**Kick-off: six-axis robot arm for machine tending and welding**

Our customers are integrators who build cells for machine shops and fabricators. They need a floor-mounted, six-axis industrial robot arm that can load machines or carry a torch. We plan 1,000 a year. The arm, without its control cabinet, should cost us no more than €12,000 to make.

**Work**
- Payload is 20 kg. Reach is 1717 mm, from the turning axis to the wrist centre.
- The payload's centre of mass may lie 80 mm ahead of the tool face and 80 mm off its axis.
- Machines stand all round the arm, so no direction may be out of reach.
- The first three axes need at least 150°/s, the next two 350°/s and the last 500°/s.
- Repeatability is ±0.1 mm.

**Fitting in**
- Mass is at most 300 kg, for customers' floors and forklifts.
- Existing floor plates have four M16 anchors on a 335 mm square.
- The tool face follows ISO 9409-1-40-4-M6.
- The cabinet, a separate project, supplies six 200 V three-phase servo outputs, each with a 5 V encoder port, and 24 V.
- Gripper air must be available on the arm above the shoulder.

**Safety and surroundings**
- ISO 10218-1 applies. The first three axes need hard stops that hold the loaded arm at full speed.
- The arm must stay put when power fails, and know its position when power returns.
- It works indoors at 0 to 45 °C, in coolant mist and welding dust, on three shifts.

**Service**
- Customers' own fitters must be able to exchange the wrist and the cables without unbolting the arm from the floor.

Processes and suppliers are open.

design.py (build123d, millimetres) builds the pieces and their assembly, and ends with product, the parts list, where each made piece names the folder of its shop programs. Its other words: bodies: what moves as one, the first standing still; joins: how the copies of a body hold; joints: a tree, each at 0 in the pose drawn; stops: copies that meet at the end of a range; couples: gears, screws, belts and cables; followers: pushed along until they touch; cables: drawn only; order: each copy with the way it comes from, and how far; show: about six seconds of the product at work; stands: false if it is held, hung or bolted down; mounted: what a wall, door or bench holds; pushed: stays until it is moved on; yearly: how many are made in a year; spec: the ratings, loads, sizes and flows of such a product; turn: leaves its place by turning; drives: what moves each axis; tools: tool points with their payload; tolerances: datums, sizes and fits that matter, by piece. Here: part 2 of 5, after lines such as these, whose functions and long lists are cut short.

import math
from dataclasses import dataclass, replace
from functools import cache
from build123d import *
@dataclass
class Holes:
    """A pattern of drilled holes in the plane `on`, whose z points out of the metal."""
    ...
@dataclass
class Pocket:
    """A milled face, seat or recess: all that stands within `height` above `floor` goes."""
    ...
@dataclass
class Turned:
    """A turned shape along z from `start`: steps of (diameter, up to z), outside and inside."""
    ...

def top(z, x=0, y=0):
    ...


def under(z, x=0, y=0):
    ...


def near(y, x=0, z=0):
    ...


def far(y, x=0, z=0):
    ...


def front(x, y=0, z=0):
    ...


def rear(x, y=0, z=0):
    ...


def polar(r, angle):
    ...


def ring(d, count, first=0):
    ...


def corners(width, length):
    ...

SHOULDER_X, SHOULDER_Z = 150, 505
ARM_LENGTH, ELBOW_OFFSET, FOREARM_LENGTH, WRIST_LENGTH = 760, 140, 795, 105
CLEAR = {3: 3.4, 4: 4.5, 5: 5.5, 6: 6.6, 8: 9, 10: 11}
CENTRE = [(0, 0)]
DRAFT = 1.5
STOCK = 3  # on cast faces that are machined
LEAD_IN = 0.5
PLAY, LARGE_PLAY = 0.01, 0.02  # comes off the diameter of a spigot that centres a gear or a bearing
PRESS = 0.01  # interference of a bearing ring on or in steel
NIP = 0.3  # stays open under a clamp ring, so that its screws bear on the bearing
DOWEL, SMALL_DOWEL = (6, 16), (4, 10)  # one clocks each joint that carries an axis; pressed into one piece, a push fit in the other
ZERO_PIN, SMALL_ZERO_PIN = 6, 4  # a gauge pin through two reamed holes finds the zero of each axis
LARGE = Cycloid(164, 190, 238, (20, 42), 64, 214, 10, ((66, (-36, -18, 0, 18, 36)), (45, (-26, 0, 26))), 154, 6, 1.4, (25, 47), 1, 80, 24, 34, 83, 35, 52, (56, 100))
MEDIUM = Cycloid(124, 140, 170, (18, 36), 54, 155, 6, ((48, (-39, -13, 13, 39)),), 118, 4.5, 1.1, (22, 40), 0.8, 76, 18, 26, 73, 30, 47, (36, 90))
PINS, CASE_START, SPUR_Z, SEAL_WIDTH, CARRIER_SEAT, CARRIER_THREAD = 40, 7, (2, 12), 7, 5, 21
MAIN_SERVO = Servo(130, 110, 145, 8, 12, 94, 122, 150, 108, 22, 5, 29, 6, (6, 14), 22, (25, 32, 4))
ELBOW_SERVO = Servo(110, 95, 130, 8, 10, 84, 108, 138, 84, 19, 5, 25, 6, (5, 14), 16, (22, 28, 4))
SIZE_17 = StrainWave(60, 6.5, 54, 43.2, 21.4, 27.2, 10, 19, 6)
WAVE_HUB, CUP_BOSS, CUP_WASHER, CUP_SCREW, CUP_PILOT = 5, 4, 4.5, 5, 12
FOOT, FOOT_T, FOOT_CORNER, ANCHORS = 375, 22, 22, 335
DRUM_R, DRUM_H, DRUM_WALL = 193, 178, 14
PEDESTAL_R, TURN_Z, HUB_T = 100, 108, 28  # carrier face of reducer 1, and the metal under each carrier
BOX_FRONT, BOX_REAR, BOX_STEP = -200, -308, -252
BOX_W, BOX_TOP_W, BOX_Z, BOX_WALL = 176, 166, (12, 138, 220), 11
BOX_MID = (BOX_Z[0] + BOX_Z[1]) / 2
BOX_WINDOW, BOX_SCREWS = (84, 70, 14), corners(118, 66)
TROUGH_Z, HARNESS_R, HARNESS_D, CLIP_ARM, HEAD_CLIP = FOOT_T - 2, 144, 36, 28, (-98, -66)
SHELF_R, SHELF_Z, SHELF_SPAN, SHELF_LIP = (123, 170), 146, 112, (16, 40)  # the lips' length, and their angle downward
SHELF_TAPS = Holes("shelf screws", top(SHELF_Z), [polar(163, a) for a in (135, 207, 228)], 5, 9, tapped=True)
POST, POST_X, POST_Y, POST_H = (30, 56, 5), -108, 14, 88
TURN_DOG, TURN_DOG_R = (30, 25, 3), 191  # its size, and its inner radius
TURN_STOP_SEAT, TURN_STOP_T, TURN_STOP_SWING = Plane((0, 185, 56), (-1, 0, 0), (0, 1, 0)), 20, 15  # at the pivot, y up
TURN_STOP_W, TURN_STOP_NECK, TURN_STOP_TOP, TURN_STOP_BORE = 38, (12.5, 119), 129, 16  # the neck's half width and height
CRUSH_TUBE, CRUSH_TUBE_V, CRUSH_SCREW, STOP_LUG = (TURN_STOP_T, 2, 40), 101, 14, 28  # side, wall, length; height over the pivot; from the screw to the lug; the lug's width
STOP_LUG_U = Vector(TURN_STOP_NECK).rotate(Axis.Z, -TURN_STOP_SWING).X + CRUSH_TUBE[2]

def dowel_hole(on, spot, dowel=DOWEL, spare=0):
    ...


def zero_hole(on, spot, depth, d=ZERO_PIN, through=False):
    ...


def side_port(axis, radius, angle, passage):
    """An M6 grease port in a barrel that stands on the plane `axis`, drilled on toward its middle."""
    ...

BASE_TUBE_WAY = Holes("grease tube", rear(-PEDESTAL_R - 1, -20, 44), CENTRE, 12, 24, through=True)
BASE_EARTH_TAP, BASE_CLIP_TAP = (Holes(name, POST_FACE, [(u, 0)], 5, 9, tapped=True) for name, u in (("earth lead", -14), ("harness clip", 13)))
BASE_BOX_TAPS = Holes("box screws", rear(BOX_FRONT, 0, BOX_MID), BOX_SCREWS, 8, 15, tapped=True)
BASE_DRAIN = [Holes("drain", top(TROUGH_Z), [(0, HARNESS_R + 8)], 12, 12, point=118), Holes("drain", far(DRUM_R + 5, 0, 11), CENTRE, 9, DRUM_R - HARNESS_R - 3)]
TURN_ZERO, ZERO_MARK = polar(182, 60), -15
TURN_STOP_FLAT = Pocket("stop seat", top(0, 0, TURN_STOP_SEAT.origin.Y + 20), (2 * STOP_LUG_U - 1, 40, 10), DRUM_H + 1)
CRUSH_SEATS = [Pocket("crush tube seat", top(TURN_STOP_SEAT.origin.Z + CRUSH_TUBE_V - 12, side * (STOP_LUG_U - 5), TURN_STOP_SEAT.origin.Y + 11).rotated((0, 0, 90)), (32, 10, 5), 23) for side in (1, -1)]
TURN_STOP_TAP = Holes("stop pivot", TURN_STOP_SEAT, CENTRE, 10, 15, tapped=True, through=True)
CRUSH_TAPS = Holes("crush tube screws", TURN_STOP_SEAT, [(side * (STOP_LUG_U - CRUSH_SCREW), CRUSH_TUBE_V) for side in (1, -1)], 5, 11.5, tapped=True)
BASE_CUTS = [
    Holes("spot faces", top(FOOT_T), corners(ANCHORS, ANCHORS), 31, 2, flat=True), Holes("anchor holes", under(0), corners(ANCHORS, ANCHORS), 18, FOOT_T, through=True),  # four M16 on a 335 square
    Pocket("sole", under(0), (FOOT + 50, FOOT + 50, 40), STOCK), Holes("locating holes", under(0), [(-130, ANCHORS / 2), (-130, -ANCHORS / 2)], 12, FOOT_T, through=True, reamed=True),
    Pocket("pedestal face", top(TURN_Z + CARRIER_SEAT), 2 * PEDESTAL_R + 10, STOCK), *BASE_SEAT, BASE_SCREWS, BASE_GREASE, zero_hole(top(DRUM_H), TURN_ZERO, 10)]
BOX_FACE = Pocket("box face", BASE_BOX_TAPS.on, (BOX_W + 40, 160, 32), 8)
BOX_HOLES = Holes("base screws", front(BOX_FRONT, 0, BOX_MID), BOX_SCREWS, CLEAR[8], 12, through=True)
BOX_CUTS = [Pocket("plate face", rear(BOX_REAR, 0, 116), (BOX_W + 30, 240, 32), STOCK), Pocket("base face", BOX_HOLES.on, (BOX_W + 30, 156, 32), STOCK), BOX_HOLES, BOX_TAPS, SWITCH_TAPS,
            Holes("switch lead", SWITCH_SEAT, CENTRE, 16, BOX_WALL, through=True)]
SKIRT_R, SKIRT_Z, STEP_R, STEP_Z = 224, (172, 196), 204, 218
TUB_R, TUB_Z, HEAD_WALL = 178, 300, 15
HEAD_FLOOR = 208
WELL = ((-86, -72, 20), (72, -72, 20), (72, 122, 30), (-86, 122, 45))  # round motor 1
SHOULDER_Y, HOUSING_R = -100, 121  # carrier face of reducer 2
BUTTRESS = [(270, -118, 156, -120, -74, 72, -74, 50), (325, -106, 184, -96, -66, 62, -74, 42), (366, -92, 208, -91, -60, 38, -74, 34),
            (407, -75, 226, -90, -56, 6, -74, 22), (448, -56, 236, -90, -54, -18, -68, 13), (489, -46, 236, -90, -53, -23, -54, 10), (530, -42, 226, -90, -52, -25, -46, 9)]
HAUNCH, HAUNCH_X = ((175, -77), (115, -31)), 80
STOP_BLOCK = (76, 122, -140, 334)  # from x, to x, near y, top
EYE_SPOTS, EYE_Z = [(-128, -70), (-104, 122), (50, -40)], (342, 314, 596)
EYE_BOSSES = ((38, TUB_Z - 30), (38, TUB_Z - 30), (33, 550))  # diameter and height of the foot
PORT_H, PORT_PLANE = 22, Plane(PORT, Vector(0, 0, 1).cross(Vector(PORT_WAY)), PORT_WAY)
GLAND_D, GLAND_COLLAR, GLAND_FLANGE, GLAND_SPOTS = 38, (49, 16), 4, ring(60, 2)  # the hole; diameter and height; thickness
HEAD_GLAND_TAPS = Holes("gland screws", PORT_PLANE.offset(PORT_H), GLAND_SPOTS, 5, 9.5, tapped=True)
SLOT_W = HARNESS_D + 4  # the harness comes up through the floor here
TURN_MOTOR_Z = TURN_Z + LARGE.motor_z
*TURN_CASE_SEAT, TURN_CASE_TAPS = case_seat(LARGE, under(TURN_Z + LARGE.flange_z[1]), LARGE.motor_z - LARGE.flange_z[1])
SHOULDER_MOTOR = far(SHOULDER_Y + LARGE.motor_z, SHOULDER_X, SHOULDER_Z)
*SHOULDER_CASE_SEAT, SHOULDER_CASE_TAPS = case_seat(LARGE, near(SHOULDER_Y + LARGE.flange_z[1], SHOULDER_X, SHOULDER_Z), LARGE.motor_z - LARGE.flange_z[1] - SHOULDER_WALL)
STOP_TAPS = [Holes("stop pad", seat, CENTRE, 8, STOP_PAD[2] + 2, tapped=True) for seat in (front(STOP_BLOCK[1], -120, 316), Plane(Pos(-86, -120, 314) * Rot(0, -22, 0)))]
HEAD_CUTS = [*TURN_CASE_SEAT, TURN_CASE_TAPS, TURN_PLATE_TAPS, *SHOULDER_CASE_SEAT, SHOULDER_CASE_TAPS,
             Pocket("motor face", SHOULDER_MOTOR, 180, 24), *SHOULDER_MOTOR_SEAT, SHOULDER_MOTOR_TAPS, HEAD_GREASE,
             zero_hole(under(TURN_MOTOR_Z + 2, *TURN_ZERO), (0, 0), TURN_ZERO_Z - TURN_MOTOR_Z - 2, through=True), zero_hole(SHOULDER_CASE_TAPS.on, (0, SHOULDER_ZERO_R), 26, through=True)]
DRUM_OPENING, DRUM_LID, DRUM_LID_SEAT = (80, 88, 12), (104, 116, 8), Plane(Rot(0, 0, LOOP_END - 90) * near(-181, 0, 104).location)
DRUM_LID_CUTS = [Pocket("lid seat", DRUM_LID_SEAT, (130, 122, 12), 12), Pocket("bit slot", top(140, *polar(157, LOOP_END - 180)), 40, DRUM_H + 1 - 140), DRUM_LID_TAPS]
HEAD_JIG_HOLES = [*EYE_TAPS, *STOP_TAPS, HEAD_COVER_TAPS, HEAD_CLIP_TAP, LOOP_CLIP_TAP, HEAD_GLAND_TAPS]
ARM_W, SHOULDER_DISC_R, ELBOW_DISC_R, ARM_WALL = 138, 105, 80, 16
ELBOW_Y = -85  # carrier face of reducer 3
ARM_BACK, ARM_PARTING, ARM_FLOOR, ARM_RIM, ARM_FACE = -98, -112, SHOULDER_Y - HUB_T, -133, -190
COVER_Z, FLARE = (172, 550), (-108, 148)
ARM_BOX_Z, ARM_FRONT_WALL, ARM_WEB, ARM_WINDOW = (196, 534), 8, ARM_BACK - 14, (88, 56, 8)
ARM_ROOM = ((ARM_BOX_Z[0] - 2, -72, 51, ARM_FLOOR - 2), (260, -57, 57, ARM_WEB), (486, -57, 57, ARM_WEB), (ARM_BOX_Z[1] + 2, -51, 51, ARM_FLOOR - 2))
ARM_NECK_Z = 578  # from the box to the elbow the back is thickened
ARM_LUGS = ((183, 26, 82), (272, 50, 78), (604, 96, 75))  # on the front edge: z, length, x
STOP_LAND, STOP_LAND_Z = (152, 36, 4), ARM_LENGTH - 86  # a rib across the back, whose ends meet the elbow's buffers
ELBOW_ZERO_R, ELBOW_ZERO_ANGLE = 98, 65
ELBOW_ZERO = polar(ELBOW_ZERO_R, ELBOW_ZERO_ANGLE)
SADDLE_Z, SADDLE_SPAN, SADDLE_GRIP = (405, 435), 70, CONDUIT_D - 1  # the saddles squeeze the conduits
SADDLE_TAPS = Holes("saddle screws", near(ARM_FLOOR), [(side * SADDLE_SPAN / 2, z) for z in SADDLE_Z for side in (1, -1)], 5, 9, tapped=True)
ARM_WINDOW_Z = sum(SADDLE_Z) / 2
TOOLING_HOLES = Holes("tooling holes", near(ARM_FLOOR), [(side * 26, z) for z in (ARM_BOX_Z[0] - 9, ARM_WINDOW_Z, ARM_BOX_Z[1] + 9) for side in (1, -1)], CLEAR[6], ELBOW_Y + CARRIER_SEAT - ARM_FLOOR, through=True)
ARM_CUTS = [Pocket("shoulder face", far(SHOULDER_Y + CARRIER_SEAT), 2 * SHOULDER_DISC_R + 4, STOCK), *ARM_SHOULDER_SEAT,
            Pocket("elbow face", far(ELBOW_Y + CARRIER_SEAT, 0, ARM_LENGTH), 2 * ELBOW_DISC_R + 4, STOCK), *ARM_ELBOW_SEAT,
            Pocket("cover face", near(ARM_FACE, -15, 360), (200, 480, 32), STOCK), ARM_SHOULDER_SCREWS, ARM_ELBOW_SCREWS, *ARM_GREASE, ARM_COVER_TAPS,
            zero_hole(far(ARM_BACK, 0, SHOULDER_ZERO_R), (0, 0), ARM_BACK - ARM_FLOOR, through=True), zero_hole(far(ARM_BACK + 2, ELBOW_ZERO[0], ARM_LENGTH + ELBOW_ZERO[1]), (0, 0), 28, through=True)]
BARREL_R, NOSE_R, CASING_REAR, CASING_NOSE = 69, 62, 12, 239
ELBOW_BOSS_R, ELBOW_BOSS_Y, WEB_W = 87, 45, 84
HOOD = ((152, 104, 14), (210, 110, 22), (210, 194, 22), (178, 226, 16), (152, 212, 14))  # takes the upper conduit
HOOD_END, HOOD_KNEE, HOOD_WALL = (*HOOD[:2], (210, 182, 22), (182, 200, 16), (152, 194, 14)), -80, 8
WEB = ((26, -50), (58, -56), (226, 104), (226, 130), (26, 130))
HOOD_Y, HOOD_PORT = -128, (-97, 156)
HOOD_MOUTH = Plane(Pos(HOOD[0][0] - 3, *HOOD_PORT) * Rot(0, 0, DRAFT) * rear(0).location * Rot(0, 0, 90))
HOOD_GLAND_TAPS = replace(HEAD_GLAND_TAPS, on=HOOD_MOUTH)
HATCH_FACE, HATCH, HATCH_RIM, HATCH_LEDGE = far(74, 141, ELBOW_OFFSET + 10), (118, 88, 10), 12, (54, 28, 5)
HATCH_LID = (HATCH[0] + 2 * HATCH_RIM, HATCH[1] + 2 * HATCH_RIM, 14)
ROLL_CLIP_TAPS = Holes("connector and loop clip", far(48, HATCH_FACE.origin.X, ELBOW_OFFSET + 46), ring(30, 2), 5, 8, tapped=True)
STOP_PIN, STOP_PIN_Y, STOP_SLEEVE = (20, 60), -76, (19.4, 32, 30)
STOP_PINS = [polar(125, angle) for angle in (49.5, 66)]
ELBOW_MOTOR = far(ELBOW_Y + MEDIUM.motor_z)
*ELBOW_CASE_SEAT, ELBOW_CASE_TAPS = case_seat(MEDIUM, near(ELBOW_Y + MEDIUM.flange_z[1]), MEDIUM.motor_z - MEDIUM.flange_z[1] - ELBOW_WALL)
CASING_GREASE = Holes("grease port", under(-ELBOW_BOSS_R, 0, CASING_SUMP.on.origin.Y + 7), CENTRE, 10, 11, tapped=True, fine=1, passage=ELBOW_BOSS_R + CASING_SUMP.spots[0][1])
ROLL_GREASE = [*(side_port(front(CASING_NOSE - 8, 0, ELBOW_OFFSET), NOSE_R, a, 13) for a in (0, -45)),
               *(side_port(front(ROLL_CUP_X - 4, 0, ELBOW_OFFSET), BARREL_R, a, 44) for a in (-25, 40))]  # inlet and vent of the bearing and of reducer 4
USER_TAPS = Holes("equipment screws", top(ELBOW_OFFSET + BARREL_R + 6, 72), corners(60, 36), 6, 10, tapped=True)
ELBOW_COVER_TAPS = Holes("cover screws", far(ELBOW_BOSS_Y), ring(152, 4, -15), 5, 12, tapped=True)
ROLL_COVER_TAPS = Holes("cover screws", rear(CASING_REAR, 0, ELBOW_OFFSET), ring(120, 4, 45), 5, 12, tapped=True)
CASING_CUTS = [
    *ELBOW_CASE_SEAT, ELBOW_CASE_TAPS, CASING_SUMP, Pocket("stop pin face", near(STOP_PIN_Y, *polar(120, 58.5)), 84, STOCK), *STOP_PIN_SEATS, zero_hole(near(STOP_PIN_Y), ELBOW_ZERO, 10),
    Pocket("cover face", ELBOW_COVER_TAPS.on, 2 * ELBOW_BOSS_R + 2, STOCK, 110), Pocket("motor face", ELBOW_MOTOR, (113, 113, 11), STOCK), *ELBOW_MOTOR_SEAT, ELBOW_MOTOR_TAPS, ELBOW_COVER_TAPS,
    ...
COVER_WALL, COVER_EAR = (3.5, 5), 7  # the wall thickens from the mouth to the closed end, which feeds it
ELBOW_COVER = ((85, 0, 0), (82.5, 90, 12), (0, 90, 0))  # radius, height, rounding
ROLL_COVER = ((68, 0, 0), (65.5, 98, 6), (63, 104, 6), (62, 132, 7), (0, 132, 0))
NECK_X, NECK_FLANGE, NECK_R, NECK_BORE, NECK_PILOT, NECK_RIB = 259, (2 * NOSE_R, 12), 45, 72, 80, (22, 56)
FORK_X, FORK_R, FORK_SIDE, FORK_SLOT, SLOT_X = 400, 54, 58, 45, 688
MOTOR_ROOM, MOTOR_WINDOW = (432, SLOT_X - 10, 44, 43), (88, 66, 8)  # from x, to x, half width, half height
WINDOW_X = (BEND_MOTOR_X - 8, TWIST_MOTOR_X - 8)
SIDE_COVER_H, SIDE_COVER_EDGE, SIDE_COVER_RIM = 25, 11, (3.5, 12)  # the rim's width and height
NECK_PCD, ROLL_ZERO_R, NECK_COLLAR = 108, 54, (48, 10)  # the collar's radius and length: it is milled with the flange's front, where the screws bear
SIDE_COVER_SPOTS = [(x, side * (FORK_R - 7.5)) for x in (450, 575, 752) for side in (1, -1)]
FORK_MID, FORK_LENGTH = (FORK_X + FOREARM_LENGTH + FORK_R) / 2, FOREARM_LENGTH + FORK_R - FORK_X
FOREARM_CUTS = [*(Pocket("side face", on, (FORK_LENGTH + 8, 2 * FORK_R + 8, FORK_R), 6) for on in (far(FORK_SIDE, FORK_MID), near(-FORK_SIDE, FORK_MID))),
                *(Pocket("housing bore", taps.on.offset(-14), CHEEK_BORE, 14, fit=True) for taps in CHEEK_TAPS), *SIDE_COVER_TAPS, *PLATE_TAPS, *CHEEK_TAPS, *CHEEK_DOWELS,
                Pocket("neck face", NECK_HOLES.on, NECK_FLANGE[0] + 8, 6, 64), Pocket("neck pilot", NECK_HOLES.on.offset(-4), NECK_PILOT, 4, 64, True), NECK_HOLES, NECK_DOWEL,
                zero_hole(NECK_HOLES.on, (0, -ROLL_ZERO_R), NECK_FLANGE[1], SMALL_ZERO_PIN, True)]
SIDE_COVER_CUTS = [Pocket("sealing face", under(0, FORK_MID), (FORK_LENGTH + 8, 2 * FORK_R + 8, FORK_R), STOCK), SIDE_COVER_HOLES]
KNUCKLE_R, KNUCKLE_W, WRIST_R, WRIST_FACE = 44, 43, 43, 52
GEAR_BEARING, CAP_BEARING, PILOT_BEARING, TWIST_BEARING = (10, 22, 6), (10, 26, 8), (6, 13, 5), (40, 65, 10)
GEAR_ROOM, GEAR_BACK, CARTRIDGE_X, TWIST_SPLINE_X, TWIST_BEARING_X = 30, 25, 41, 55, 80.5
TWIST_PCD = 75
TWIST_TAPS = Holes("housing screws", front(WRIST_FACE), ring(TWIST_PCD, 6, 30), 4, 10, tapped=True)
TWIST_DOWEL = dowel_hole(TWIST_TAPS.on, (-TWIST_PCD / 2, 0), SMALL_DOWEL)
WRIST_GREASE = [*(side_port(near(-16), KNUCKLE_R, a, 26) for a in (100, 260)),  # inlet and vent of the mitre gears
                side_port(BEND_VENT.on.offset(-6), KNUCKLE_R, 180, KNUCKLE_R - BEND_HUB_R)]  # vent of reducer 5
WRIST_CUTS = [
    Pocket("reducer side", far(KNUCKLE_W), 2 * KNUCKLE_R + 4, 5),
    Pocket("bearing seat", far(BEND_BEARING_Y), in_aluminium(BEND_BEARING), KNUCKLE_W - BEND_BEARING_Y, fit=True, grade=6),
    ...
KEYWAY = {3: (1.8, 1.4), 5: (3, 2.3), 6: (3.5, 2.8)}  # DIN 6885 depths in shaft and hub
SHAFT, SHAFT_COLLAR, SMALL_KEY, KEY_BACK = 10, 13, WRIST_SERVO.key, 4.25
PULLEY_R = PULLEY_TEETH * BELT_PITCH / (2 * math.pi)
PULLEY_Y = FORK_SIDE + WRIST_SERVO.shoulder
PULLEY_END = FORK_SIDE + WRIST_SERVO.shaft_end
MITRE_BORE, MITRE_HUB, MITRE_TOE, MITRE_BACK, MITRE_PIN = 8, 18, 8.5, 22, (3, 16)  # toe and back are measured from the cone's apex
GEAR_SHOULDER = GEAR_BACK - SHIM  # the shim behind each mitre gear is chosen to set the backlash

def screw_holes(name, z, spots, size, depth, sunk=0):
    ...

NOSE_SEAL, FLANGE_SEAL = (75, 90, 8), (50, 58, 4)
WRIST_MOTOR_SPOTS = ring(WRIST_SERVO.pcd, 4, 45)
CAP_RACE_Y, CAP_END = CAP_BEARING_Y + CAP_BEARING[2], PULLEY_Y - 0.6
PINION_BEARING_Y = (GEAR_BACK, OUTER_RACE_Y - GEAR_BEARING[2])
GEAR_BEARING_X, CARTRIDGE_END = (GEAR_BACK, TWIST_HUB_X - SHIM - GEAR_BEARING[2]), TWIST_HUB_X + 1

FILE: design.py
TWIST_SPLINE_TAPS = Holes("spline screws", under(TWIST_SPLINE_X), SIZE_17.spline_spots, 3, 10.5, tapped=True)
GEAR_END = TWIST_SPLINE_X - 2.5
PINION_SHAFT, GEAR_SHAFT = (Turned(MITRE_TOE + 0.5, [(MITRE_BORE + PRESS, MITRE_BACK), (SHAFT_COLLAR, GEAR_SHOULDER), (SHAFT, end)]) for end in (PULLEY_END, GEAR_END))
TWIST_CUP_X, TWIST_RACE_X = TWIST_SPLINE_X + SIZE_17.cup, TWIST_BEARING_X + TWIST_BEARING[2]
TWIST_HOUSING = Turned(WRIST_FACE, [(2 * WRIST_R, TWIST_RACE_X + 1)], [(SIZE_17.od, TWIST_SPLINE_X), (47.5, TWIST_BEARING_X - 1), (58, TWIST_BEARING_X), (TWIST_BEARING[1], TWIST_RACE_X + 1)], 0.5)
TWIST_RING_DOWEL = dowel_hole(top(TWIST_HOUSING.end), *TWIST_DOWEL.spots, SMALL_DOWEL, 1)
TWIST_HOUSING_CUTS = [screw_holes("screws", TWIST_HOUSING.end, TWIST_TAPS.spots, 4, TWIST_HOUSING.end - WRIST_FACE), TWIST_RING_DOWEL,
                      TWIST_SPLINE_TAPS, dowel_hole(under(WRIST_FACE), *TWIST_DOWEL.spots, SMALL_DOWEL, 0.5)]
TWIST_GREASE = [side_port(top(72), WRIST_R, a, 20) for a in (120, 300)]  # inlet and vent
TWIST_RING = Turned(TWIST_RACE_X, [(TWIST_BEARING[1] - PLAY, TWIST_HOUSING.end + NIP), (2 * WRIST_R, 99)], [(FLANGE_SEAL[1], 97.5), (52, 99)], 0.4)
TWIST_RING_HOLES = screw_holes("screws", TWIST_RING.end, TWIST_TAPS.spots, 4, 7.5, 4.2)
TWIST_RING_CUTS = [TWIST_RING_HOLES, dowel_hole(under(TWIST_HOUSING.end + NIP), *TWIST_DOWEL.spots, SMALL_DOWEL, -0.8),
                   zero_hole(top(TWIST_RING.end), (TWIST_PCD / 2, 0), 4, SMALL_ZERO_PIN)]  # its gauge sits on the tool flange's spigot and dowel
# The output shaft's end is ground to suit the bearing, so that it closes on the tool flange after a nip of 0.02: the screws' preload goes through that face,
# and only the nip through the lip, which has a round relief at its root
OUTPUT_NIP, OUTPUT_RELIEF = 0.02, 0.8
OUTPUT_SHAFT = Turned(TWIST_CUP_X, [(46, TWIST_BEARING_X), (TWIST_BEARING[0], TWIST_RACE_X - 4.5 - OUTPUT_NIP)], [(SIZE_17.bore, TWIST_RACE_X - 4.5 - OUTPUT_NIP)])
OUTPUT_HOLES = screw_holes("screws", OUTPUT_SHAFT.end, SIZE_17.boss_spots, CUP_SCREW, OUTPUT_SHAFT.end - TWIST_CUP_X)
OUTPUT_DOWEL = dowel_hole(top(OUTPUT_SHAFT.end), (15, 0), SMALL_DOWEL)
# Tool face to ISO 9409-1-40-4-M6: spigot 50, bore 25, four M6 and a 6 mm dowel on a 40 circle.
TOOL_FLANGE = Turned(OUTPUT_SHAFT.end + OUTPUT_NIP, [(TWIST_BEARING[0] - PLAY, TWIST_RACE_X), (46, TWIST_RACE_X + 1.5), (FLANGE_SEAL[0], WRIST_LENGTH)], edge=0.5,
                     lead=(FLANGE_SEAL[0], WRIST_LENGTH, 1, 2))
TOOL_FLANGE_CUTS = [Pocket("locating bore", top(WRIST_LENGTH - 6), 25, 6, fit=True), Holes("tool screws", top(WRIST_LENGTH), ring(40, 4, 45), 6, 10, tapped=True),
                    Holes("dowel", top(WRIST_LENGTH), [(0, 20)], 6, 8, reamed=True),
                    Holes("cup screws", under(TOOL_FLANGE.start), SIZE_17.boss_spots, CUP_SCREW, 8.5, tapped=True), dowel_hole(under(TOOL_FLANGE.start), *OUTPUT_DOWEL.spots, SMALL_DOWEL, 0.5)]
PULLEY = Turned(0, [(42, 1), (round(2 * PULLEY_R - 1.14, 2), 11)], [(SHAFT, 11)], 0.2)
END_WASHER_T = 1.5
PULLEY_RIM, SHAFT_WASHER = (Turned(-2, [(SHAFT - 0.2, 0), (d, END_WASHER_T)]) for d in (42, 16))
END_HOLE = Holes("end screw", top(END_WASHER_T), CENTRE, CLEAR[4], END_WASHER_T + 2, through=True, cone=9)
PINION_SPACER, GEAR_SPACER, SEAL_SLEEVE = (Turned(a, [(SHAFT_COLLAR, b)], [(SHAFT + 0.03, b)], 0.2) for a, b in
                                           ((GEAR_BACK + GEAR_BEARING[2], PINION_BEARING_Y[1]), (GEAR_BACK + GEAR_BEARING[2], GEAR_BEARING_X[1]), (CAP_RACE_Y, PULLEY_Y)))

# ---------------------------------------------------------------- sheet pieces and the battery
BACK = Plane((BOX_REAR, 0, 0), (0, -1, 0), (-1, 0, 0))  # the box's rear face, y up
GASKET_T, BACK_PLATE_T, BATTERY_PLATE_T, LID_T, MOTOR_PLATE_T, BOARD_T = 1, 4, 3, 2, 4, 1.6
SOCKETS, SOCKET_CUTOUT, SOCKET_SCREWS = [(-42, BOX_MID), (42, BOX_MID)], (35, 60, 2), corners(32, 83)  # heavy-duty housings, size 10B
GREASE_SPOT, AIR_SPOT, EARTH_SPOT, BULKHEAD_HOLE = (0, 126), (0, 96), (0, 44), 12.5
TERMINAL_T, TERMINAL_END, TUBE_FITTING_H = 0.8, (19, 0, 2.8), 16
ADAPTER_H, AIR_PORT = 16, (16.662, 1.337)  # pipe thread G 3/8
BATTERY_Z, BATTERY_WINDOW, BATTERY_LID, BATTERY_LID_SCREWS = 176, (112, 50, 4), (140, 62, 4), corners(126, 40)
CELL, CELL_U, BOARD, BOARD_U, BOARD_SCREWS, STANDOFF = (17, 50), 27, (44, 36, 2), -29, corners(36, 28), 6
HOLDER, SADDLE = (CELL[0] + 0.2, 1, 24, 38), (SADDLE_GRIP, 1.5, 20, SADDLE_SPAN)  # inside, thickness, width, screw span
HOLDER_TONGUE = (CELL[1] + 0.8, 8, 5)  # round the ends of the pack: inside length, width, drop
CONNECTOR_PLATE_TAPS = [Holes("socket screws", top(BACK_PLATE_T), [(u + a, v + b) for u, v in SOCKETS for a, b in SOCKET_SCREWS], 4, BACK_PLATE_T, True, True),
                        Holes("lid screws", top(BACK_PLATE_T, 0, BATTERY_Z), BATTERY_LID_SCREWS, 4, BACK_PLATE_T, True, True),
                        Holes("earth screw", top(BACK_PLATE_T), [EARTH_SPOT], 5, BACK_PLATE_T, True, True)]
STANDOFF_TAPS = Holes("standoffs", top(BATTERY_PLATE_T, BOARD_U), BOARD_SCREWS, 3, BATTERY_PLATE_T, True, True)
HOLDER_TAPS = Holes("holder screws", top(BATTERY_PLATE_T, CELL_U), [(0, -HOLDER[3] / 2), (0, HOLDER[3] / 2)], 3, BATTERY_PLATE_T, True, True)
# The head cover closes the well all round motor 1
HEAD_COVER = [(-104, -46, 4), (-85, -46, 2), (-85, -71, 19), (71, -71, 19), (71, 50, 2), (56, 62, 3), (56, 88, 3), (91, 88, 4), (91, 104, 6), (56, 131, 10), (8, 140, 30), (-62, 127, 10), (-104, 92, 6)]
GROMMET, GROMMET_HOLE, GROMMET_BORE = (-10, 96), 32, 15  # the hole passes the plugs of motor 2, and the grommet is slit
ARM_COVER = [(ARM_W / 2 - 2, COVER_Z[0], 3), (ARM_W / 2 - 2, COVER_Z[1], 3), (2 - ARM_W / 2, COVER_Z[1], 3), (2 - ARM_W / 2, 240, 200), (FLARE[0] + 14, COVER_Z[0] + 14, 3)]
AIR_OUTLET = (44, 24)  # in the hatch cover, so that its tube is joined before that goes on
TURN_STOP_HOLE = Holes("pivot", top(TURN_STOP_T), CENTRE, TURN_STOP_BORE, TURN_STOP_T, through=True)
CRUSH_HOLE = screw_holes("screw", CRUSH_TUBE[0], CENTRE, 5, CRUSH_TUBE[0])
MOTOR_PLATE, TENSION = (76, 88, 5), 4
MOTOR_PLATE_TAPS = Holes("motor screws", top(MOTOR_PLATE_T), WRIST_MOTOR_SPOTS, 4, MOTOR_PLATE_T, True, True)


# ================================================================ features that many pieces share
def outline(points, on=Plane.XY):
    """A face through the corners (u, v) or (u, v, radius)."""
    with BuildSketch() as sketch:
        with BuildLine():
            Polyline(*[p[:2] for p in points], close=True)
        make_face()
        for u, v, radius in (p for p in points if len(p) > 2 and p[2]):
            fillet(sketch.vertices().sort_by_distance((u, v, 0))[0], radius)
    face = sketch.sketch.face()
    return on * (face if face.normal_at().Z > 0 else -face)


def wrapped(circles, on=Plane.XY):
    """A face whose edge runs anticlockwise round the circles (u, v, radius); a negative radius is a hollow."""
    runs = []
    for (u0, v0, r0), (u1, v1, r1) in zip(circles, [*circles[1:], circles[0]]):
        out = math.degrees(math.atan2(v1 - v0, u1 - u0) - math.acos((r0 - r1) / math.hypot(u1 - u0, v1 - v0)))
        runs.append((Vector(u0, v0) + polar(r0, out), Vector(u1, v1) + polar(r1, out)))
    edges = []
    for (a, b), (c, _) in zip(runs, [*runs[1:], runs[0]]):
        edges += [Edge.make_line(a, b), Edge.make_tangent_arc(b, b - a, c)]
    return on * Face(Wire(edges))


def patch(size, on=Plane.XY, at=(0, 0)):
    """A round face of that diameter, or a rectangle (width, length, corner radius)."""
    with BuildSketch() as sketch:
        with Locations(at):
            if not isinstance(size, tuple):
                Circle(size / 2)
            elif size[2] == size[1] / 2:
                SlotOverall(*size[:2])
            else:
                RectangleRounded(*size)
    return on * sketch.sketch.face()


def spin(profile, on=Plane.XY, mode=Mode.ADD):
    """Revolves the corners (radius, height, rounding) about the plane's z."""
    return revolve(outline(profile, Plane(on.origin, on.x_dir, -on.y_dir)), Axis(on.origin, on.z_dir), mode=mode)


def drafted(face, height, edge=0, draft=DRAFT):
    """A solid drawn from the face with the foundry's draft, its far edge rounded."""
    with BuildPart() as lump:
        extrude(face, height, taper=draft)
        if edge:
            fillet(lump.faces().sort_by(Axis(face.center(), face.normal_at()))[-1].edges(), edge)
    return lump.part


def both_ways(face, ahead, behind, edge=0):
    """The same to both sides of a parting."""
    return drafted(face, ahead, edge) + drafted(-face, behind, edge)


def draft_ends(start, end, parting):
    """Trims a barrel that lies along the parting's x to its length, with stock and draft on both ends."""
    add(both_ways(patch((end - start + 2 * STOCK + 1, 220, 5), parting, ((start + end) / 2, 0)), 80, 80), mode=Mode.INTERSECT)


def blend(piece, radius):
    """Rounds the corner where the last feature meets the rest."""
    fillet(piece.edges(Select.NEW), radius)


def contour(shape):
    """The corners (radius, z) of a turned shape, up the outside and down the inside, with its chamfers."""
    def steps(rows):
        starts = [shape.start, *(z for _, z in rows)]
        return [(d / 2, z) for (d, z1), z0 in zip(rows, starts) for z in (z0, z1)]

    sharp = steps(shape.outside) + steps(shape.inside or [(0, shape.end)])[::-1]
    points = []
    for before, at, after in zip([sharp[-1], *sharp], sharp, [*sharp[1:], sharp[0]]):
        come, go = Vector(at) - before, Vector(after) - at
        if shape.lead and (2 * at[0], at[1]) == shape.lead[:2]:
            points += [tuple(Vector(at) + way.normalized() * shape.lead[2 if way.X else 3])[:2] for way in (-come, go)]
        elif at[0] and come.cross(go).Z > 0:
            edge = min(shape.edge, 0.4 * come.length, 0.4 * go.length)
            points += [tuple(Vector(at) + way.normalized() * edge)[:2] for way in (-come, go)]
        else:
            points.append(at)
    return points


def cutter(feature):
    """What one hole or pocket takes away, about its own z."""
    with BuildPart() as tool:
        if isinstance(feature, Holes):
            r, core, depth = feature.d / 2, feature.drill / 2, feature.drill_depth
            mouth = [(feature.sink[0] / 2, 0), (feature.sink[0] / 2, -feature.sink[1]), (r, -feature.sink[1])] if feature.sink else [(r, 0)]
            mouth = [(feature.cone / 2, 0), (r, r - feature.cone / 2)] if feature.cone else mouth
            point = 0 if feature.flat else core * math.tan(math.radians(90 - feature.point / 2))
            pilot = [(core, -feature.depth), (core, -depth)] if depth > feature.depth else []
            end = [(r, -depth - 0.5), (0, -depth - 0.5)] if feature.through else [(r, -feature.depth), *pilot, (0, -depth - point)]
            spin([(0, 0), *mouth, *end])
        elif feature.fit:
            r, h = feature.size / 2, feature.height
            spin([(0, 0), (r, 0), (r, h - LEAD_IN), (r + LEAD_IN, h), (0, h)])
        else:
            extrude(patch(feature.size), feature.height)
    return tool.part


def places(holes, lift=0):
    """A location at the mouth of each hole, z outward."""
    return [holes.on.location * Pos(u, v, lift) for u, v in holes.spots]


def seats(holes):
    """Where the heads of screws bear in counterbored holes."""
    return places(holes, -holes.sink[1])


def machine(*features):
    """Cuts pockets and holes into the piece that is being built."""
    for feature in features:
        tool = cutter(feature)
        with Locations(*(places(feature) if isinstance(feature, Holes) else [feature.floor.location])):
            add(tool, mode=Mode.SUBTRACT)


# ================================================================ castings
@cache
def base_skin():
    slope = math.tan(math.radians(DRAFT))
    lean, inner, crown = slope * DRUM_H, DRUM_R - DRUM_WALL, TURN_Z + CARRIER_SEAT + STOCK
    with BuildPart() as base:
        add(drafted(patch((FOOT, FOOT, FOOT_CORNER), top(-STOCK)), FOOT_T + STOCK, 4))
        add(drafted(patch((90, FOOT + 16, 6), top(-STOCK), (70, 0)), FOOT_T + STOCK - 4, 3))  # datum pads
        add(drafted(patch((40, 150, 6), top(-STOCK), (FOOT / 2 - 11, 0)), FOOT_T + STOCK - 4, 3))
        spin([(0, -STOCK), (DRUM_R + 5, -STOCK), (DRUM_R + 4.5, FOOT_T - 1, 2), (DRUM_R - 0.5, FOOT_T + 3, 6), (DRUM_R - lean, DRUM_H, 3), (0, DRUM_H)])
        add(drafted(patch((30, 44, 10), top(-STOCK), (DRUM_R - 9, -50)), 62, 6))  # pad for the zero mark
        add(drafted(patch((70, BOX_W + 6, 8), top(-STOCK), (BOX_FRONT + 29, 0)), BOX_Z[1] + STOCK + 2, 4))  # pad for the box
        flat, lug_h = TURN_STOP_SEAT.origin.Y + lean, TURN_STOP_SEAT.origin.Z + CRUSH_TUBE_V + TURN_STOP_T / 2 + STOCK
        add(drafted(patch((2 * STOP_LUG_U + 20, 40, 6), top(-STOCK), (0, flat + STOCK - 20)), lug_h))  # seat of the turn stop, and a lug behind each crush tube
        for side in (1, -1):
            add(drafted(patch((STOP_LUG + STOCK + 2 * lean, 60, 7), top(-STOCK), (side * (STOP_LUG_U + (STOP_LUG - STOCK) / 2), flat + TURN_STOP_T - 30)), lug_h))
        spin([(0, crown), (PEDESTAL_R - 2, crown), (PEDESTAL_R + 1, TROUGH_Z, 8), (inner - 2 * lean, TROUGH_Z, 8), (inner - lean, DRUM_H + 1), (0, DRUM_H + 1)], mode=Mode.SUBTRACT)  # trough for the harness
        add(drafted(patch(POST, top(TROUGH_Z - 2), (POST_X + POST[0] / 2, POST_Y)), POST_H, 2))
        for x, y in SHELF_TAPS.spots:
            add(drafted(wrapped([(x, y, 10), (1.08 * x, 1.08 * y, 12)], top(TROUGH_Z - 2)), SHELF_Z - TROUGH_Z + 2))
    return base.part


def base_pocket():
    return drafted(patch(2 * PEDESTAL_R - 30, top(-STOCK)), TURN_Z - HUB_T + STOCK, 5)


def base_window():
    with BuildPart() as window:
        extrude(patch(BOX_WINDOW, front(BOX_FRONT - 10, 0, BOX_MID)), 54)
    return window.part


def drum_opening():
    with BuildPart() as opening:
        extrude(patch(DRUM_OPENING, DRUM_LID_SEAT.offset(14)), -40)
    return opening.part


@cache
def make_base():
    with BuildPart() as base:
        add(base_skin())
        add([base_pocket(), base_window(), drum_opening()], mode=Mode.SUBTRACT)
        machine(*BASE_CUTS, *DRUM_LID_CUTS, BOX_FACE, TURN_STOP_FLAT, *CRUSH_SEATS, TURN_STOP_TAP, CRUSH_TAPS, SHELF_TAPS, BASE_BOX_TAPS, BASE_CLIP_TAP, BASE_EARTH_TAP, BASE_TUBE_WAY, *BASE_DRAIN)
    return base.part


def box_shape(hollow=False):
    """The connector box's outer body, or the room in it."""
    (low, step, high), mouth, wall = BOX_Z, BOX_REAR - STOCK, BOX_WALL * hollow
    with BuildPart() as box:
        lower = patch((BOX_W - 2 * wall, step - low - 2 * wall, 9), front(mouth, 0, BOX_MID))
        upper = patch((BOX_TOP_W - 2 * wall, high - BOX_MID - 2 * wall, 9), front(mouth, 0, (high + BOX_MID) / 2))
        add(drafted(lower, BOX_FRONT - mouth + (-BOX_HOLES.depth if hollow else STOCK), 4 * hollow))
        add(drafted(upper, BOX_STEP - mouth - wall, 4))
        if hollow:
            add(drafted(patch(BOX_WINDOW, front(BOX_FRONT - BOX_HOLES.depth - 1, 0, BOX_MID)), 20))
    return box.part


@cache
def make_connector_box():
    with BuildPart() as box:
        add(box_shape())
        add(box_shape(hollow=True), mode=Mode.SUBTRACT)
        machine(*BOX_CUTS)
    return box.part


def gland_flange(on=Plane.XY, margin=0):
    (right, _), (left, _) = GLAND_SPOTS
    hub, ear = (0, 0, GLAND_COLLAR[0] / 2 + margin), 6 + margin
    return wrapped([(right, 0, ear), hub, (left, 0, ear), hub], on)

def buttress_section(z, back, nose, near_back, near_nose, far_y, inner_y, radius):
    """An L round the well of motor 1: a wall on the near side, a column in front."""
    well_x, step = WELL[1][0] + 2, min(16, (far_y - inner_y) / 2 - 1)
    return outline([(back, near_back, 7), (70, near_back, 60), (nose, near_nose, radius), (nose, far_y, radius),
                    (well_x, far_y, step), (well_x, inner_y, step), (back, inner_y, 7)], top(z))


def haunch():
    """A cone about axis 2, from the top of the wall round to the column."""
    foot, crest = HAUNCH
    with BuildPart() as cone:
        spin([(0, foot[1]), foot, crest, (0, crest[1])], far(0, SHOULDER_X, SHOULDER_Z))
        extrude(patch((2 * HAUNCH_X, 2 * TUB_R, 5), top(TUB_Z)), BUTTRESS[-1][0] - TUB_Z, mode=Mode.INTERSECT)
    return cone.part


@cache
def head_skin():
    x0, x1, stop_y, stop_z = STOP_BLOCK
    face = SHOULDER_CASE_TAPS.on.origin.Y - STOCK
    depth = SHOULDER_MOTOR.origin.Y + STOCK - face
    with BuildPart() as head:
        spin([(0, SKIRT_Z[0]), (SKIRT_R, SKIRT_Z[0]), (SKIRT_R - 1, SKIRT_Z[1], 8), (STEP_R + 1, SKIRT_Z[1] + 1, 5), (STEP_R, STEP_Z, 10),
              (TUB_R, STEP_Z + 2, 12), (TUB_R - 4, TUB_Z, 30), (0, TUB_Z)], Plane.XY.rotated((0, 0, 180)))
        loft([buttress_section(*row) for row in BUTTRESS])
        blend(head, 12)
        add(haunch())
        spin([(0, 0), (HOUSING_R, 0), (HOUSING_R, 30, 5), (93, depth), (0, depth)], far(face, SHOULDER_X, SHOULDER_Z))
        fillet(head.edges(Select.NEW).filter_by(Axis.Y).sort_by(Axis.X)[0], 10)  # the top of the wall runs out into the housing
        add(drafted(patch((36, 24, 5), top(SHOULDER_Z + 100), (SHOULDER_X, face + 17)), 52, 3))  # lug for the zero mark
        add(drafted(patch((24, 20, 5), top(SHOULDER_Z + 80), (SHOULDER_X - 56, face + 17)), 70, 3))
        add(drafted(patch((x1 - x0, 70, 5), top(STEP_Z - 4), ((x0 + x1) / 2, stop_y + 35)), stop_z - STEP_Z + 4, 3, 0))
        for spot, z, (d, foot) in zip(EYE_SPOTS, EYE_Z, EYE_BOSSES):
            add(drafted(patch(d, top(foot), spot), z - foot, 1.5, 3))
        spin([(0, -56), (33, -56), (32, PORT_H, 3), (0, PORT_H)], PORT_PLANE)
        extrude(gland_flange(HEAD_GLAND_TAPS.on, 2), -44)
        extrude(patch(GLAND_COLLAR[0] + 6, HEAD_GLAND_TAPS.on), GLAND_COLLAR[1] + 4, taper=-20, mode=Mode.SUBTRACT)
        add(drafted(patch((14, 30, 4), top(SKIRT_Z[0]).rotated((0, 0, ZERO_MARK)), (SKIRT_R - 4, 0)), SKIRT_Z[1] - SKIRT_Z[0] - 2, 2))  # pad for the zero mark
        spin([(0, -32), (21, -32), (18, 0, 2), (0, 0)], STOP_TAPS[1].on)
        extrude(patch(LARGE.flange + 6, top(SKIRT_Z[0])), TURN_CASE_TAPS.on.origin.Z - STOCK - SKIRT_Z[0])
        bore = LARGE.body / 2 - STOCK
        spin([(0, -26), (bore - 1, -26, 3), (bore, 0), (LARGE.flange / 2 + 6, 0, 2), (LARGE.flange / 2 + 9, 50), (0, 50)], SHOULDER_CASE_TAPS.on.offset(STOCK), Mode.SUBTRACT)
    return head.part


@cache
def head_hollow():
    """The room for motor 1 and the harness, open above, below and at the conduit's port."""
    seat, inner, roof = TURN_CASE_TAPS.on.origin.Z - STOCK, TUB_R - HEAD_WALL, TUB_Z - HEAD_WALL
    with BuildPart() as room:
        spin([(0, HEAD_FLOOR), (inner, HEAD_FLOOR, 2), (inner - 3, roof, 16), (0, roof)])
        extrude(outline(WELL, top(roof - 20)), HEAD_WALL + 34)
        extrude(patch((MAIN_SERVO.frame + 10, MAIN_SERVO.frame + 28, 18), top(TURN_MOTOR_Z - 4), (0, 9)), HEAD_FLOOR - TURN_MOTOR_Z + 5)
        extrude(patch((40, MAIN_SERVO.socket + 8, 6), top(TURN_MOTOR_Z - 4), (-MAIN_SERVO.frame / 2, 0)), HEAD_FLOOR - TURN_MOTOR_Z + 5)  # the motor goes in from below, and its sockets pass here
        loft([patch(size, top(z), at) for size, z, at in (((56, 96, 24), roof - 20, (120, 0)), ((70, 92, 26), 330, (128, -4)), ((76, 44, 20), 368, (132, -16)))])
        extrude(patch(GLAND_D, PORT_PLANE.offset(-66)), PORT_H + 92)
        spin([(LARGE.flange / 2 + 2, seat), (LARGE.flange / 2 + 2.8, TURN_MOTOR_Z + 2, 6), (SKIRT_R - 33, TURN_MOTOR_Z + 2, 6), (SKIRT_R - 25, SKIRT_Z[1] - 8, 6),
              (SKIRT_R - 9, SKIRT_Z[1] - 8, 3), (SKIRT_R - 8, seat)])
        dog = Rot(0, 0, -90) * patch(TURN_DOG, under(TURN_MOTOR_Z + 3, TURN_DOG_R + TURN_DOG[0] / 2))
        add(drafted(dog, TURN_MOTOR_Z + 3 - SKIRT_Z[0]), mode=Mode.SUBTRACT)
        add(drafted(patch(LARGE.body - 2 * STOCK, top(seat)), TURN_MOTOR_Z - seat - STOCK))
        with BuildSketch(top(TURN_MOTOR_Z - 10)):
            SlotArc(Edge.make_three_point_arc(*(polar(HARNESS_R, a) for a in (150, 170, 190))), SLOT_W)
        extrude(amount=HEAD_FLOOR - TURN_MOTOR_Z + 12)
    return room.part


@cache
def make_turning_head():
    with BuildPart() as head:
        add(head_skin())
        add(head_hollow(), mode=Mode.SUBTRACT)
        machine(*HEAD_CUTS, *HEAD_JIG_HOLES)
    return head.part


def arm_outline(inset, on):
    """Both discs and the waist between them, with the flare that guides the lower conduit."""
    half, (flare_x, flare_z) = ARM_W / 2, FLARE
    circles = [(0, 0, SHOULDER_DISC_R), (half + 300, 215, -300), (half + 400, 610, -400), (0, ARM_LENGTH, ELBOW_DISC_R), (-half - 400, 540, -400), (-half - 220, 292, -220)]
    flare = [(flare_x + 12, flare_z + 12, 12), (flare_x + 8, flare_z - 22, -16)] if not inset else [(flare_x - 16, flare_z - 40, 20)]
    return wrapped([(x, z, r - inset) for x, z, r in circles + flare], on)


@cache
def arm_skin():
    parting, crest = near(ARM_PARTING), ARM_FACE - STOCK
    with BuildPart() as arm:
        add(drafted(arm_outline(0, parting), ARM_PARTING - crest + 1))
        side = [(ARM_PARTING + 1, -150), (ARM_RIM, -150), (ARM_RIM, 40, 150), (crest, COVER_Z[0] - 14, 30), (crest, COVER_Z[1] + 4, 40), (ARM_RIM, 715, 150), (ARM_RIM, 900), (ARM_PARTING + 1, 900)]
        extrude(outline(side, front(-150)), 300, mode=Mode.INTERSECT)
        channel = arm_outline(ARM_WALL - 2, near(crest - 1))
        box = patch((2 * ARM_W, ARM_BOX_Z[1] - ARM_BOX_Z[0], 5), near(ARM_FLOOR + 1), (0, sum(ARM_BOX_Z) / 2))
        add(drafted(-channel, ARM_FLOOR - crest + 1) - drafted(box, ARM_FLOOR - crest + 3), mode=Mode.SUBTRACT)
        add(drafted(-patch(44, near(ARM_RIM - 2), (-SHOULDER_DISC_R, 26)), ARM_FLOOR - ARM_RIM + 2), mode=Mode.SUBTRACT)  # blunts the rim where the channel opens
        recess = wrapped([(0, ARM_LENGTH, 62), (-47, ARM_LENGTH - 41, 10), (47, ARM_LENGTH - 41, 10)], near(ARM_RIM - 12))
        add(drafted(-recess, ELBOW_Y - HUB_T - ARM_RIM + 12, 3), mode=Mode.SUBTRACT)
        add(drafted(-arm_outline(0, parting), ARM_BACK - ARM_PARTING, 4))
        add(drafted(patch(2 * SHOULDER_DISC_R - 10, far(ARM_PARTING)), SHOULDER_Y + CARRIER_SEAT + STOCK - ARM_PARTING))
        loft([wrapped([(0, ARM_LENGTH, ELBOW_DISC_R - inset), (0, z, r)], near(y)) for y, inset, z, r in ((ARM_BACK - 4, 2, 520, 58), (ELBOW_Y + CARRIER_SEAT - 2, 5, ARM_NECK_Z, 52))], ruled=True)
        add(drafted(patch(2 * ELBOW_DISC_R - 12, far(ELBOW_Y, 0, ARM_LENGTH)), CARRIER_SEAT + STOCK))
        for z, length, x in ARM_LUGS:
            add(both_ways(patch((x - 48, length, 5), parting, ((x + 48) / 2, z)), 22, 8, 3))
        add(both_ways(patch(STOP_LAND, parting, (0, STOP_LAND_Z)), 8, ELBOW_Y + CARRIER_SEAT - 1 - ARM_PARTING, 2))
        add(both_ways(patch((36, 22, 5), Plane(near(ARM_PARTING, 0, ARM_LENGTH).location * Rot(0, 0, ELBOW_ZERO_ANGLE)), (ELBOW_ZERO_R - 11, 0)), 12, 16, 2))  # lug for the zero pin
    return arm.part


@cache
def arm_hollow():
    """The room in the box, with a pad under the saddles and a window over them."""
    roof = ARM_FACE + ARM_FRONT_WALL
    with BuildPart() as room:
        loft([patch((x1 - x0, floor - roof, 6), top(z), ((x0 + x1) / 2, (floor + roof) / 2)) for z, x0, x1, floor in ARM_ROOM], ruled=True)
        extrude(patch(ARM_WINDOW, near(roof + 1, 0, ARM_WINDOW_Z)), ARM_FRONT_WALL + STOCK + 2)
        pad = [(ARM_WEB + 1, -50), (ARM_FLOOR, -ARM_WINDOW[1] / 2, 6), (ARM_FLOOR, ARM_WINDOW[1] / 2, 6), (ARM_WEB + 1, 50)]
        extrude(outline(pad, front(0, 0, ARM_WINDOW_Z)), ARM_W / 2, both=True, mode=Mode.SUBTRACT)
    return room.part


@cache
def make_lower_arm():
    with BuildPart() as arm:
        add(arm_skin())
        add(arm_hollow(), mode=Mode.SUBTRACT)
        machine(*ARM_CUTS, SADDLE_TAPS, TOOLING_HOLES)
    return arm.part


def hood_shape(wall=0):
    """The hood's near part, or the room in it; its top slopes down beyond the knee."""
    sections = ((0, HOOD), (HOOD_KNEE, HOOD), (HOOD_Y + wall, HOOD_END))
    with BuildPart() as hood:
        wires = [(outline(points, near(y)).outer_wire(), wall - y * math.tan(math.radians(DRAFT))) for y, points in sections]
        loft([Face(wire.offset_2d(-inset) if inset else wire) for wire, inset in wires], ruled=True)
        fillet(hood.faces().sort_by(Axis.Y)[0].edges(), 2 if wall else 8)
    return hood.part


@cache
def casing_skin():
    face, lean = ELBOW_CASE_TAPS.on.origin.Y - STOCK, 1.5
    with BuildPart() as casing:
        spin([(0, 0), (BARREL_R, 0), (BARREL_R, 120, 20), (BARREL_R + 3, 140, 20), (BARREL_R + 3, 180, 40), (NOSE_R, 218, 20),
              (NOSE_R, CASING_NOSE + 10), (0, CASING_NOSE + 10)], front(0, 0, ELBOW_OFFSET))
        draft_ends(CASING_REAR, CASING_NOSE, near(0, 0, ELBOW_OFFSET))
        add(both_ways(outline(WEB, near(0)), WEB_W / 2, WEB_W / 2, 12))
        blend(casing, 8)
        spin([(0, face), (ELBOW_BOSS_R - lean, face), (ELBOW_BOSS_R, 0), (ELBOW_BOSS_R - lean, ELBOW_BOSS_Y + STOCK), (0, ELBOW_BOSS_Y + STOCK)], far(0))
        add(hood_shape() + drafted(-outline(HOOD, near(0)), 30, 10))
        blend(casing, 5)
        add(both_ways(patch((90, 40, 6), near(0), (72, ELBOW_OFFSET + BARREL_R - 14)), 32, 32, 4))  # pad for the user's equipment
        blend(casing, 3)
        add(drafted(patch(MEDIUM.body - 2 * STOCK, far(face)), ELBOW_CASE_SEAT[1].height, 3), mode=Mode.SUBTRACT)
        add(drafted(wrapped([*((*spot, 19) for spot in STOP_PINS), (*ELBOW_ZERO, 9)], near(0)), STOCK - STOP_PIN_Y))  # lug for the stop pins and the zero pin
        add(drafted(patch((34, 24, 6), Plane(near(0).location * Rot(0, 0, -32)), (ELBOW_BOSS_R + 4, 0)), 47, 3))  # lug for the optional limit switch
        add(drafted(patch((HATCH_LID[0] + 4, HATCH_LID[1] + 4, HATCH_LID[2] + 2), HATCH_FACE.offset(-64)), 64 + STOCK))
        ear, hub = GLAND_SPOTS[0][0], GLAND_COLLAR[0] / 2 + 1
        extrude(wrapped([(ear, 0, 7), (0, 0, hub), (-ear, 0, 7), (-ear - 2, -60, 7), (ear + 2, -60, 7)], HOOD_MOUTH), -14)  # pad for the gland
    return casing.part


@cache
def casing_hollow():
    """The chamber round the roll shaft, with its hatch and its ways to the hood and to motor 3."""
    with BuildPart() as room:
        spin([(0, 0), (21, 0), (21, 71), (54, 73, 10), (57, 190, 20), (45, 216, 6), (45, CASING_NOSE + 10), (0, CASING_NOSE + 10)], front(0, 0, ELBOW_OFFSET))
        add(hood_shape(HOOD_WALL))
        extrude(patch(2 * BARREL_R + 1, rear(CASING_REAR - STOCK, 0, ELBOW_OFFSET)), 70)  # the boss is hollowed for the cover of motor 4
        extrude(patch(GLAND_D, HOOD_MOUTH.offset(2)), -24)
        ledge = drafted(patch(HATCH_LEDGE, ROLL_CLIP_TAPS.on.offset(-40)), 40, 2)
        add(drafted(-patch(HATCH, HATCH_FACE.offset(STOCK + 1)), 60, 3) - ledge)
        add(both_ways(outline([(40, -8, 8), (84, -8, 8), (186, 100, 8), (84, 110, 8), (40, 36, 8)], near(14)), 18, 18, 5))
    return room.part


def motor_well():
    """The well of motor 3, with a notch for its cables."""
    mouth, side = near(ELBOW_BOSS_Y + STOCK + 1), ELBOW_SERVO.frame + 12
    return drafted(patch((side, side, 16), mouth), ELBOW_BOSS_Y + 1 - ELBOW_MOTOR.origin.Y, 2) + drafted(patch((30, 30, 6), mouth, (59, -4)), 40, 2)


@cache
def make_elbow_casing():
    with BuildPart() as casing:
        add(casing_skin())
        add(casing_hollow(), mode=Mode.SUBTRACT)
        add(motor_well(), mode=Mode.SUBTRACT)
        machine(*CASING_CUTS, CASING_GREASE, *ROLL_GREASE, USER_TAPS, ROLL_CLIP_TAPS, HOOD_GLAND_TAPS)
    return casing.part


def motor_cover_shape(profile, spots, hollow=False):
    """A cup's outer body, or the room in it, with a flute down its side to each screw."""
    height, (mouth, wall) = profile[-1][1], (t * hollow for t in COVER_WALL)
    with BuildPart() as cup:
        spin([(0, -STOCK), (profile[0][0] - mouth, -STOCK), *((max(r - wall, 0), min(h - wall / 4, height - wall), edge and max(edge - wall, 2)) for r, h, edge in profile[1:])])
        for x, y in spots:
            if hollow:
                add(drafted(-wrapped([(x, y, 11.8), (1.3 * x, 1.3 * y, 17.8)], top(height)), height + STOCK + 1, draft=1.1), mode=Mode.SUBTRACT)
            else:
                add(drafted(-wrapped([(x, y, 8), (1.3 * x, 1.3 * y, 14)], top(height + 1)), height - COVER_EAR - 1, draft=1.1), mode=Mode.SUBTRACT)
    return cup.part


def motor_cover_cuts(profile, spots):
    return [Pocket("joint face", under(0), 2 * profile[0][0] + 22, STOCK, 2 * profile[0][0] - 44),
            Holes("screws", under(0), [(x, -y) for x, y in spots], CLEAR[5], COVER_EAR + 2, through=True), Holes("spot faces", top(COVER_EAR + 2), spots, 10, 2, flat=True)]


def motor_cover(profile, spots):
    with BuildPart() as cover:
        add(motor_cover_shape(profile, spots))
        add(motor_cover_shape(profile, spots, hollow=True), mode=Mode.SUBTRACT)
        machine(*motor_cover_cuts(profile, spots))
    return cover.part


@cache
def make_elbow_motor_cover():
    return motor_cover(ELBOW_COVER, ELBOW_COVER_TAPS.spots)


@cache
def make_roll_motor_cover():
    return motor_cover(ROLL_COVER, ROLL_COVER_TAPS.spots)


@cache
def forearm_skin():
    side, lean, (flange_d, flange_t) = FORK_SIDE + 2, 1.5, NECK_FLANGE
    with BuildPart() as forearm:
        extrude(wrapped([(FORK_X + FORK_R, 0, FORK_R), (FOREARM_LENGTH, 0, FORK_R)], near(0)), side + 2 * lean, both=True)
        section = [(side + lean, 0), (side, FORK_R + 1), (-side, FORK_R + 1), (-side - lean, 0), (-side, -FORK_R - 1), (side, -FORK_R - 1)]
        extrude(outline(section, front(FORK_X - 1)), FORK_LENGTH + 2, mode=Mode.INTERSECT)
        for on in (top(-FORK_R - 1), under(FORK_R + 1)):
            add(drafted(patch((300, 2 * FORK_SLOT + 2 * lean, 12), on, (SLOT_X + 150 - lean, 0)), FORK_R + 1), mode=Mode.SUBTRACT)
        spin([(0, NECK_X - 10), (flange_d / 2, NECK_X - 10), (flange_d / 2, NECK_X + flange_t + 2), (NECK_R + 5, NECK_X + flange_t + STOCK, 3),
              (NECK_R + 2.5, NECK_X + flange_t + NECK_COLLAR[1] - 1), (NECK_R, NECK_X + flange_t + 18, 10), (NECK_R, FORK_X + 45), (0, FORK_X + 45)], front(0))
        blend(forearm, 8)
        draft_ends(NECK_X, FOREARM_LENGTH + FORK_R, top(0))
        rib = outline([(NECK_X + 6, NECK_RIB[1]), (NECK_X + 6, -NECK_RIB[1]), (FORK_X + 30, -NECK_RIB[1]), (FORK_X + 30, NECK_RIB[1])])
        add(both_ways(rib, NECK_RIB[0] / 2, NECK_RIB[0] / 2, 4))
    return forearm.part


def forearm_hollow():
    """The motors' room, its four windows, and the neck's bore, which runs on into the fork, where its core rests."""
    x0, x1, half_w, half_h = MOTOR_ROOM
    with BuildPart() as room:
        with Locations(((x0 + x1) / 2, 0, 0)):
            Box(x1 - x0, 2 * half_w, 2 * half_h)
        fillet(room.edges(), 9)
        extrude(patch(NECK_BORE, rear(SLOT_X + 2)), SLOT_X + 12 - NECK_X)
        for x in WINDOW_X:
            extrude(patch(MOTOR_WINDOW, near(0, x)), FORK_SIDE + 6, both=True)
    return room.part


@cache
def make_forearm():
    with BuildPart() as forearm:
        add(forearm_skin())
        add(forearm_hollow(), mode=Mode.SUBTRACT)
        (collar, length), seat, rim = NECK_COLLAR, NECK_X + NECK_FLANGE[1], NECK_FLANGE[0] / 2 + 1
        spin([(collar, seat), (rim, seat), (rim, seat + length), (collar, seat + length)], front(0), Mode.SUBTRACT)
        machine(*FOREARM_CUTS)
    return forearm.part


def forearm_cover_shape(hollow=False):
    """The cover's outer body, or the room between its wall and its screw bosses."""
    wall = 3.5 * hollow
    with BuildPart() as cover:
        for inset, height, edge in ((0, SIDE_COVER_RIM[1], 2), (SIDE_COVER_RIM[0], SIDE_COVER_H, SIDE_COVER_EDGE - wall)):
            rim = wrapped([(x, 0, FORK_R - inset - wall) for x in (FORK_X + FORK_R, FOREARM_LENGTH)], top(-STOCK))
            add(drafted(rim, height + STOCK - wall, edge))
        for x, y in SIDE_COVER_SPOTS if hollow else []:
            add(drafted(-wrapped([(x, y, 8.5), (x, 1.3 * y, 12)], top(SIDE_COVER_H)), SIDE_COVER_H + STOCK + 1), mode=Mode.SUBTRACT)
    return cover.part


@cache
def make_forearm_cover():
    with BuildPart() as cover:
        add(forearm_cover_shape())
        add(forearm_cover_shape(hollow=True), mode=Mode.SUBTRACT)
        machine(*SIDE_COVER_CUTS)
    return cover.part


@cache
def wrist_body_casting():
    with BuildPart() as body:
        extrude(patch(2 * KNUCKLE_R, far(0)), KNUCKLE_W + 10, both=True)
        spin([(0, 0), (WRIST_R - 2, 0), (WRIST_R, 40), (WRIST_R, WRIST_FACE + 10), (0, WRIST_FACE + 10)], front(0))
        blend(body, 2)
        draft_ends(-KNUCKLE_R, WRIST_FACE, top(0))
        draft_ends(-KNUCKLE_W, KNUCKLE_W, top(0).rotated((0, 0, 90)))
    return body.part


@cache
def make_wrist_body():
    with BuildPart() as body:
        add(wrist_body_casting())
        machine(*WRIST_CUTS, *WRIST_GREASE)
    return body.part


# ================================================================ turned pieces and gears
def turned(shape, *features):
    with BuildPart() as piece:
        spin(contour(shape))
        machine(*features)
    return piece.part


def key_seat(d, z, key=SMALL_KEY):
    """The milled seat of a parallel key in a shaft, on its +x side."""
    depth = KEYWAY[key[0]][0]
    return Pocket("key seat", Plane((d / 2 - depth, 0, z), (0, 0, 1), (1, 0, 0)), (key[1], key[0], key[0] / 2), depth)


def keyway(d, width, start, end):
    """Cuts the keyway of a hub, on its +x side."""
    reach = d / 2 + KEYWAY[width][1]
    with Locations((reach / 2, 0, (start + end) / 2)):
        Box(reach, width, end - start, mode=Mode.SUBTRACT)


def flank(module, teeth, r, backlash):
    """Half the angle that an involute tooth covers at radius r."""
    pressure, pitch_r = math.radians(20), module * teeth / 2
    at = math.acos(min(1, pitch_r * math.cos(pressure) / r))
    return math.degrees((math.pi * module / 2 - backlash) / (2 * pitch_r) + math.tan(pressure) - pressure - math.tan(at) + at)


def tooth_gap(module, teeth, addendum=1.0, dedendum=1.25, backlash=0.06):
    """The gap between two teeth, about the x axis and a little past the tips."""
    pitch_r = module * teeth / 2
    root, tip = pitch_r - dedendum * module, pitch_r + (addendum + 0.15) * module
    start = max(root, pitch_r * math.cos(math.radians(20)))
    right, left = ([polar(r, side * (180 / teeth - flank(module, teeth, r, backlash))) for r in (root, start, (start + tip) / 2, tip)] for side in (-1, 1))
    with BuildSketch() as gap:
        with BuildLine():
            for side in (right, left):
                ThreePointArc(*side[1:])
                if start > root:
                    Line(*side[:2])
            Line(right[0], left[0])
            Line(right[3], left[3])
        make_face()
    return gap.sketch.face()


def cut_teeth(module, teeth, start, end, first_gap):
    gap = Pos(0, 0, start) * tooth_gap(module, teeth)
    extrude(Sketch([Rot(0, 0, first_gap + 360 * k / teeth) * gap for k in range(teeth)]), end - start, dir=(0, 0, 1), mode=Mode.SUBTRACT)


def input_gear_blank(unit, motor, teeth):
    end = unit.motor_z - motor.shoulder
    start, floor = SPUR_Z[0] - 1, unit.motor_z - motor.shaft_end - 0.5
    return (Turned(start, [(unit.module * (teeth + 2), SPUR_Z[1] + 1), (15 * unit.module, unit.discs_z[1] + 1), (unit.hub, end)]),
            Pocket("socket", top(floor), motor.shaft, end - floor, fit=True), Holes("screw", under(start), CENTRE, CLEAR[motor.end_screw], floor - start, through=True))


def input_gear(unit, motor, teeth):
    blank, socket, screw = input_gear_blank(unit, motor, teeth)
    with BuildPart() as gear:
        spin(contour(blank))
        machine(socket, screw)
        cut_teeth(unit.module, teeth, blank.start, SPUR_Z[1] + 1, 180 / teeth)
        keyway(motor.shaft, motor.key[0], blank.end - motor.key[1] - 3, blank.end)
    return gear.part
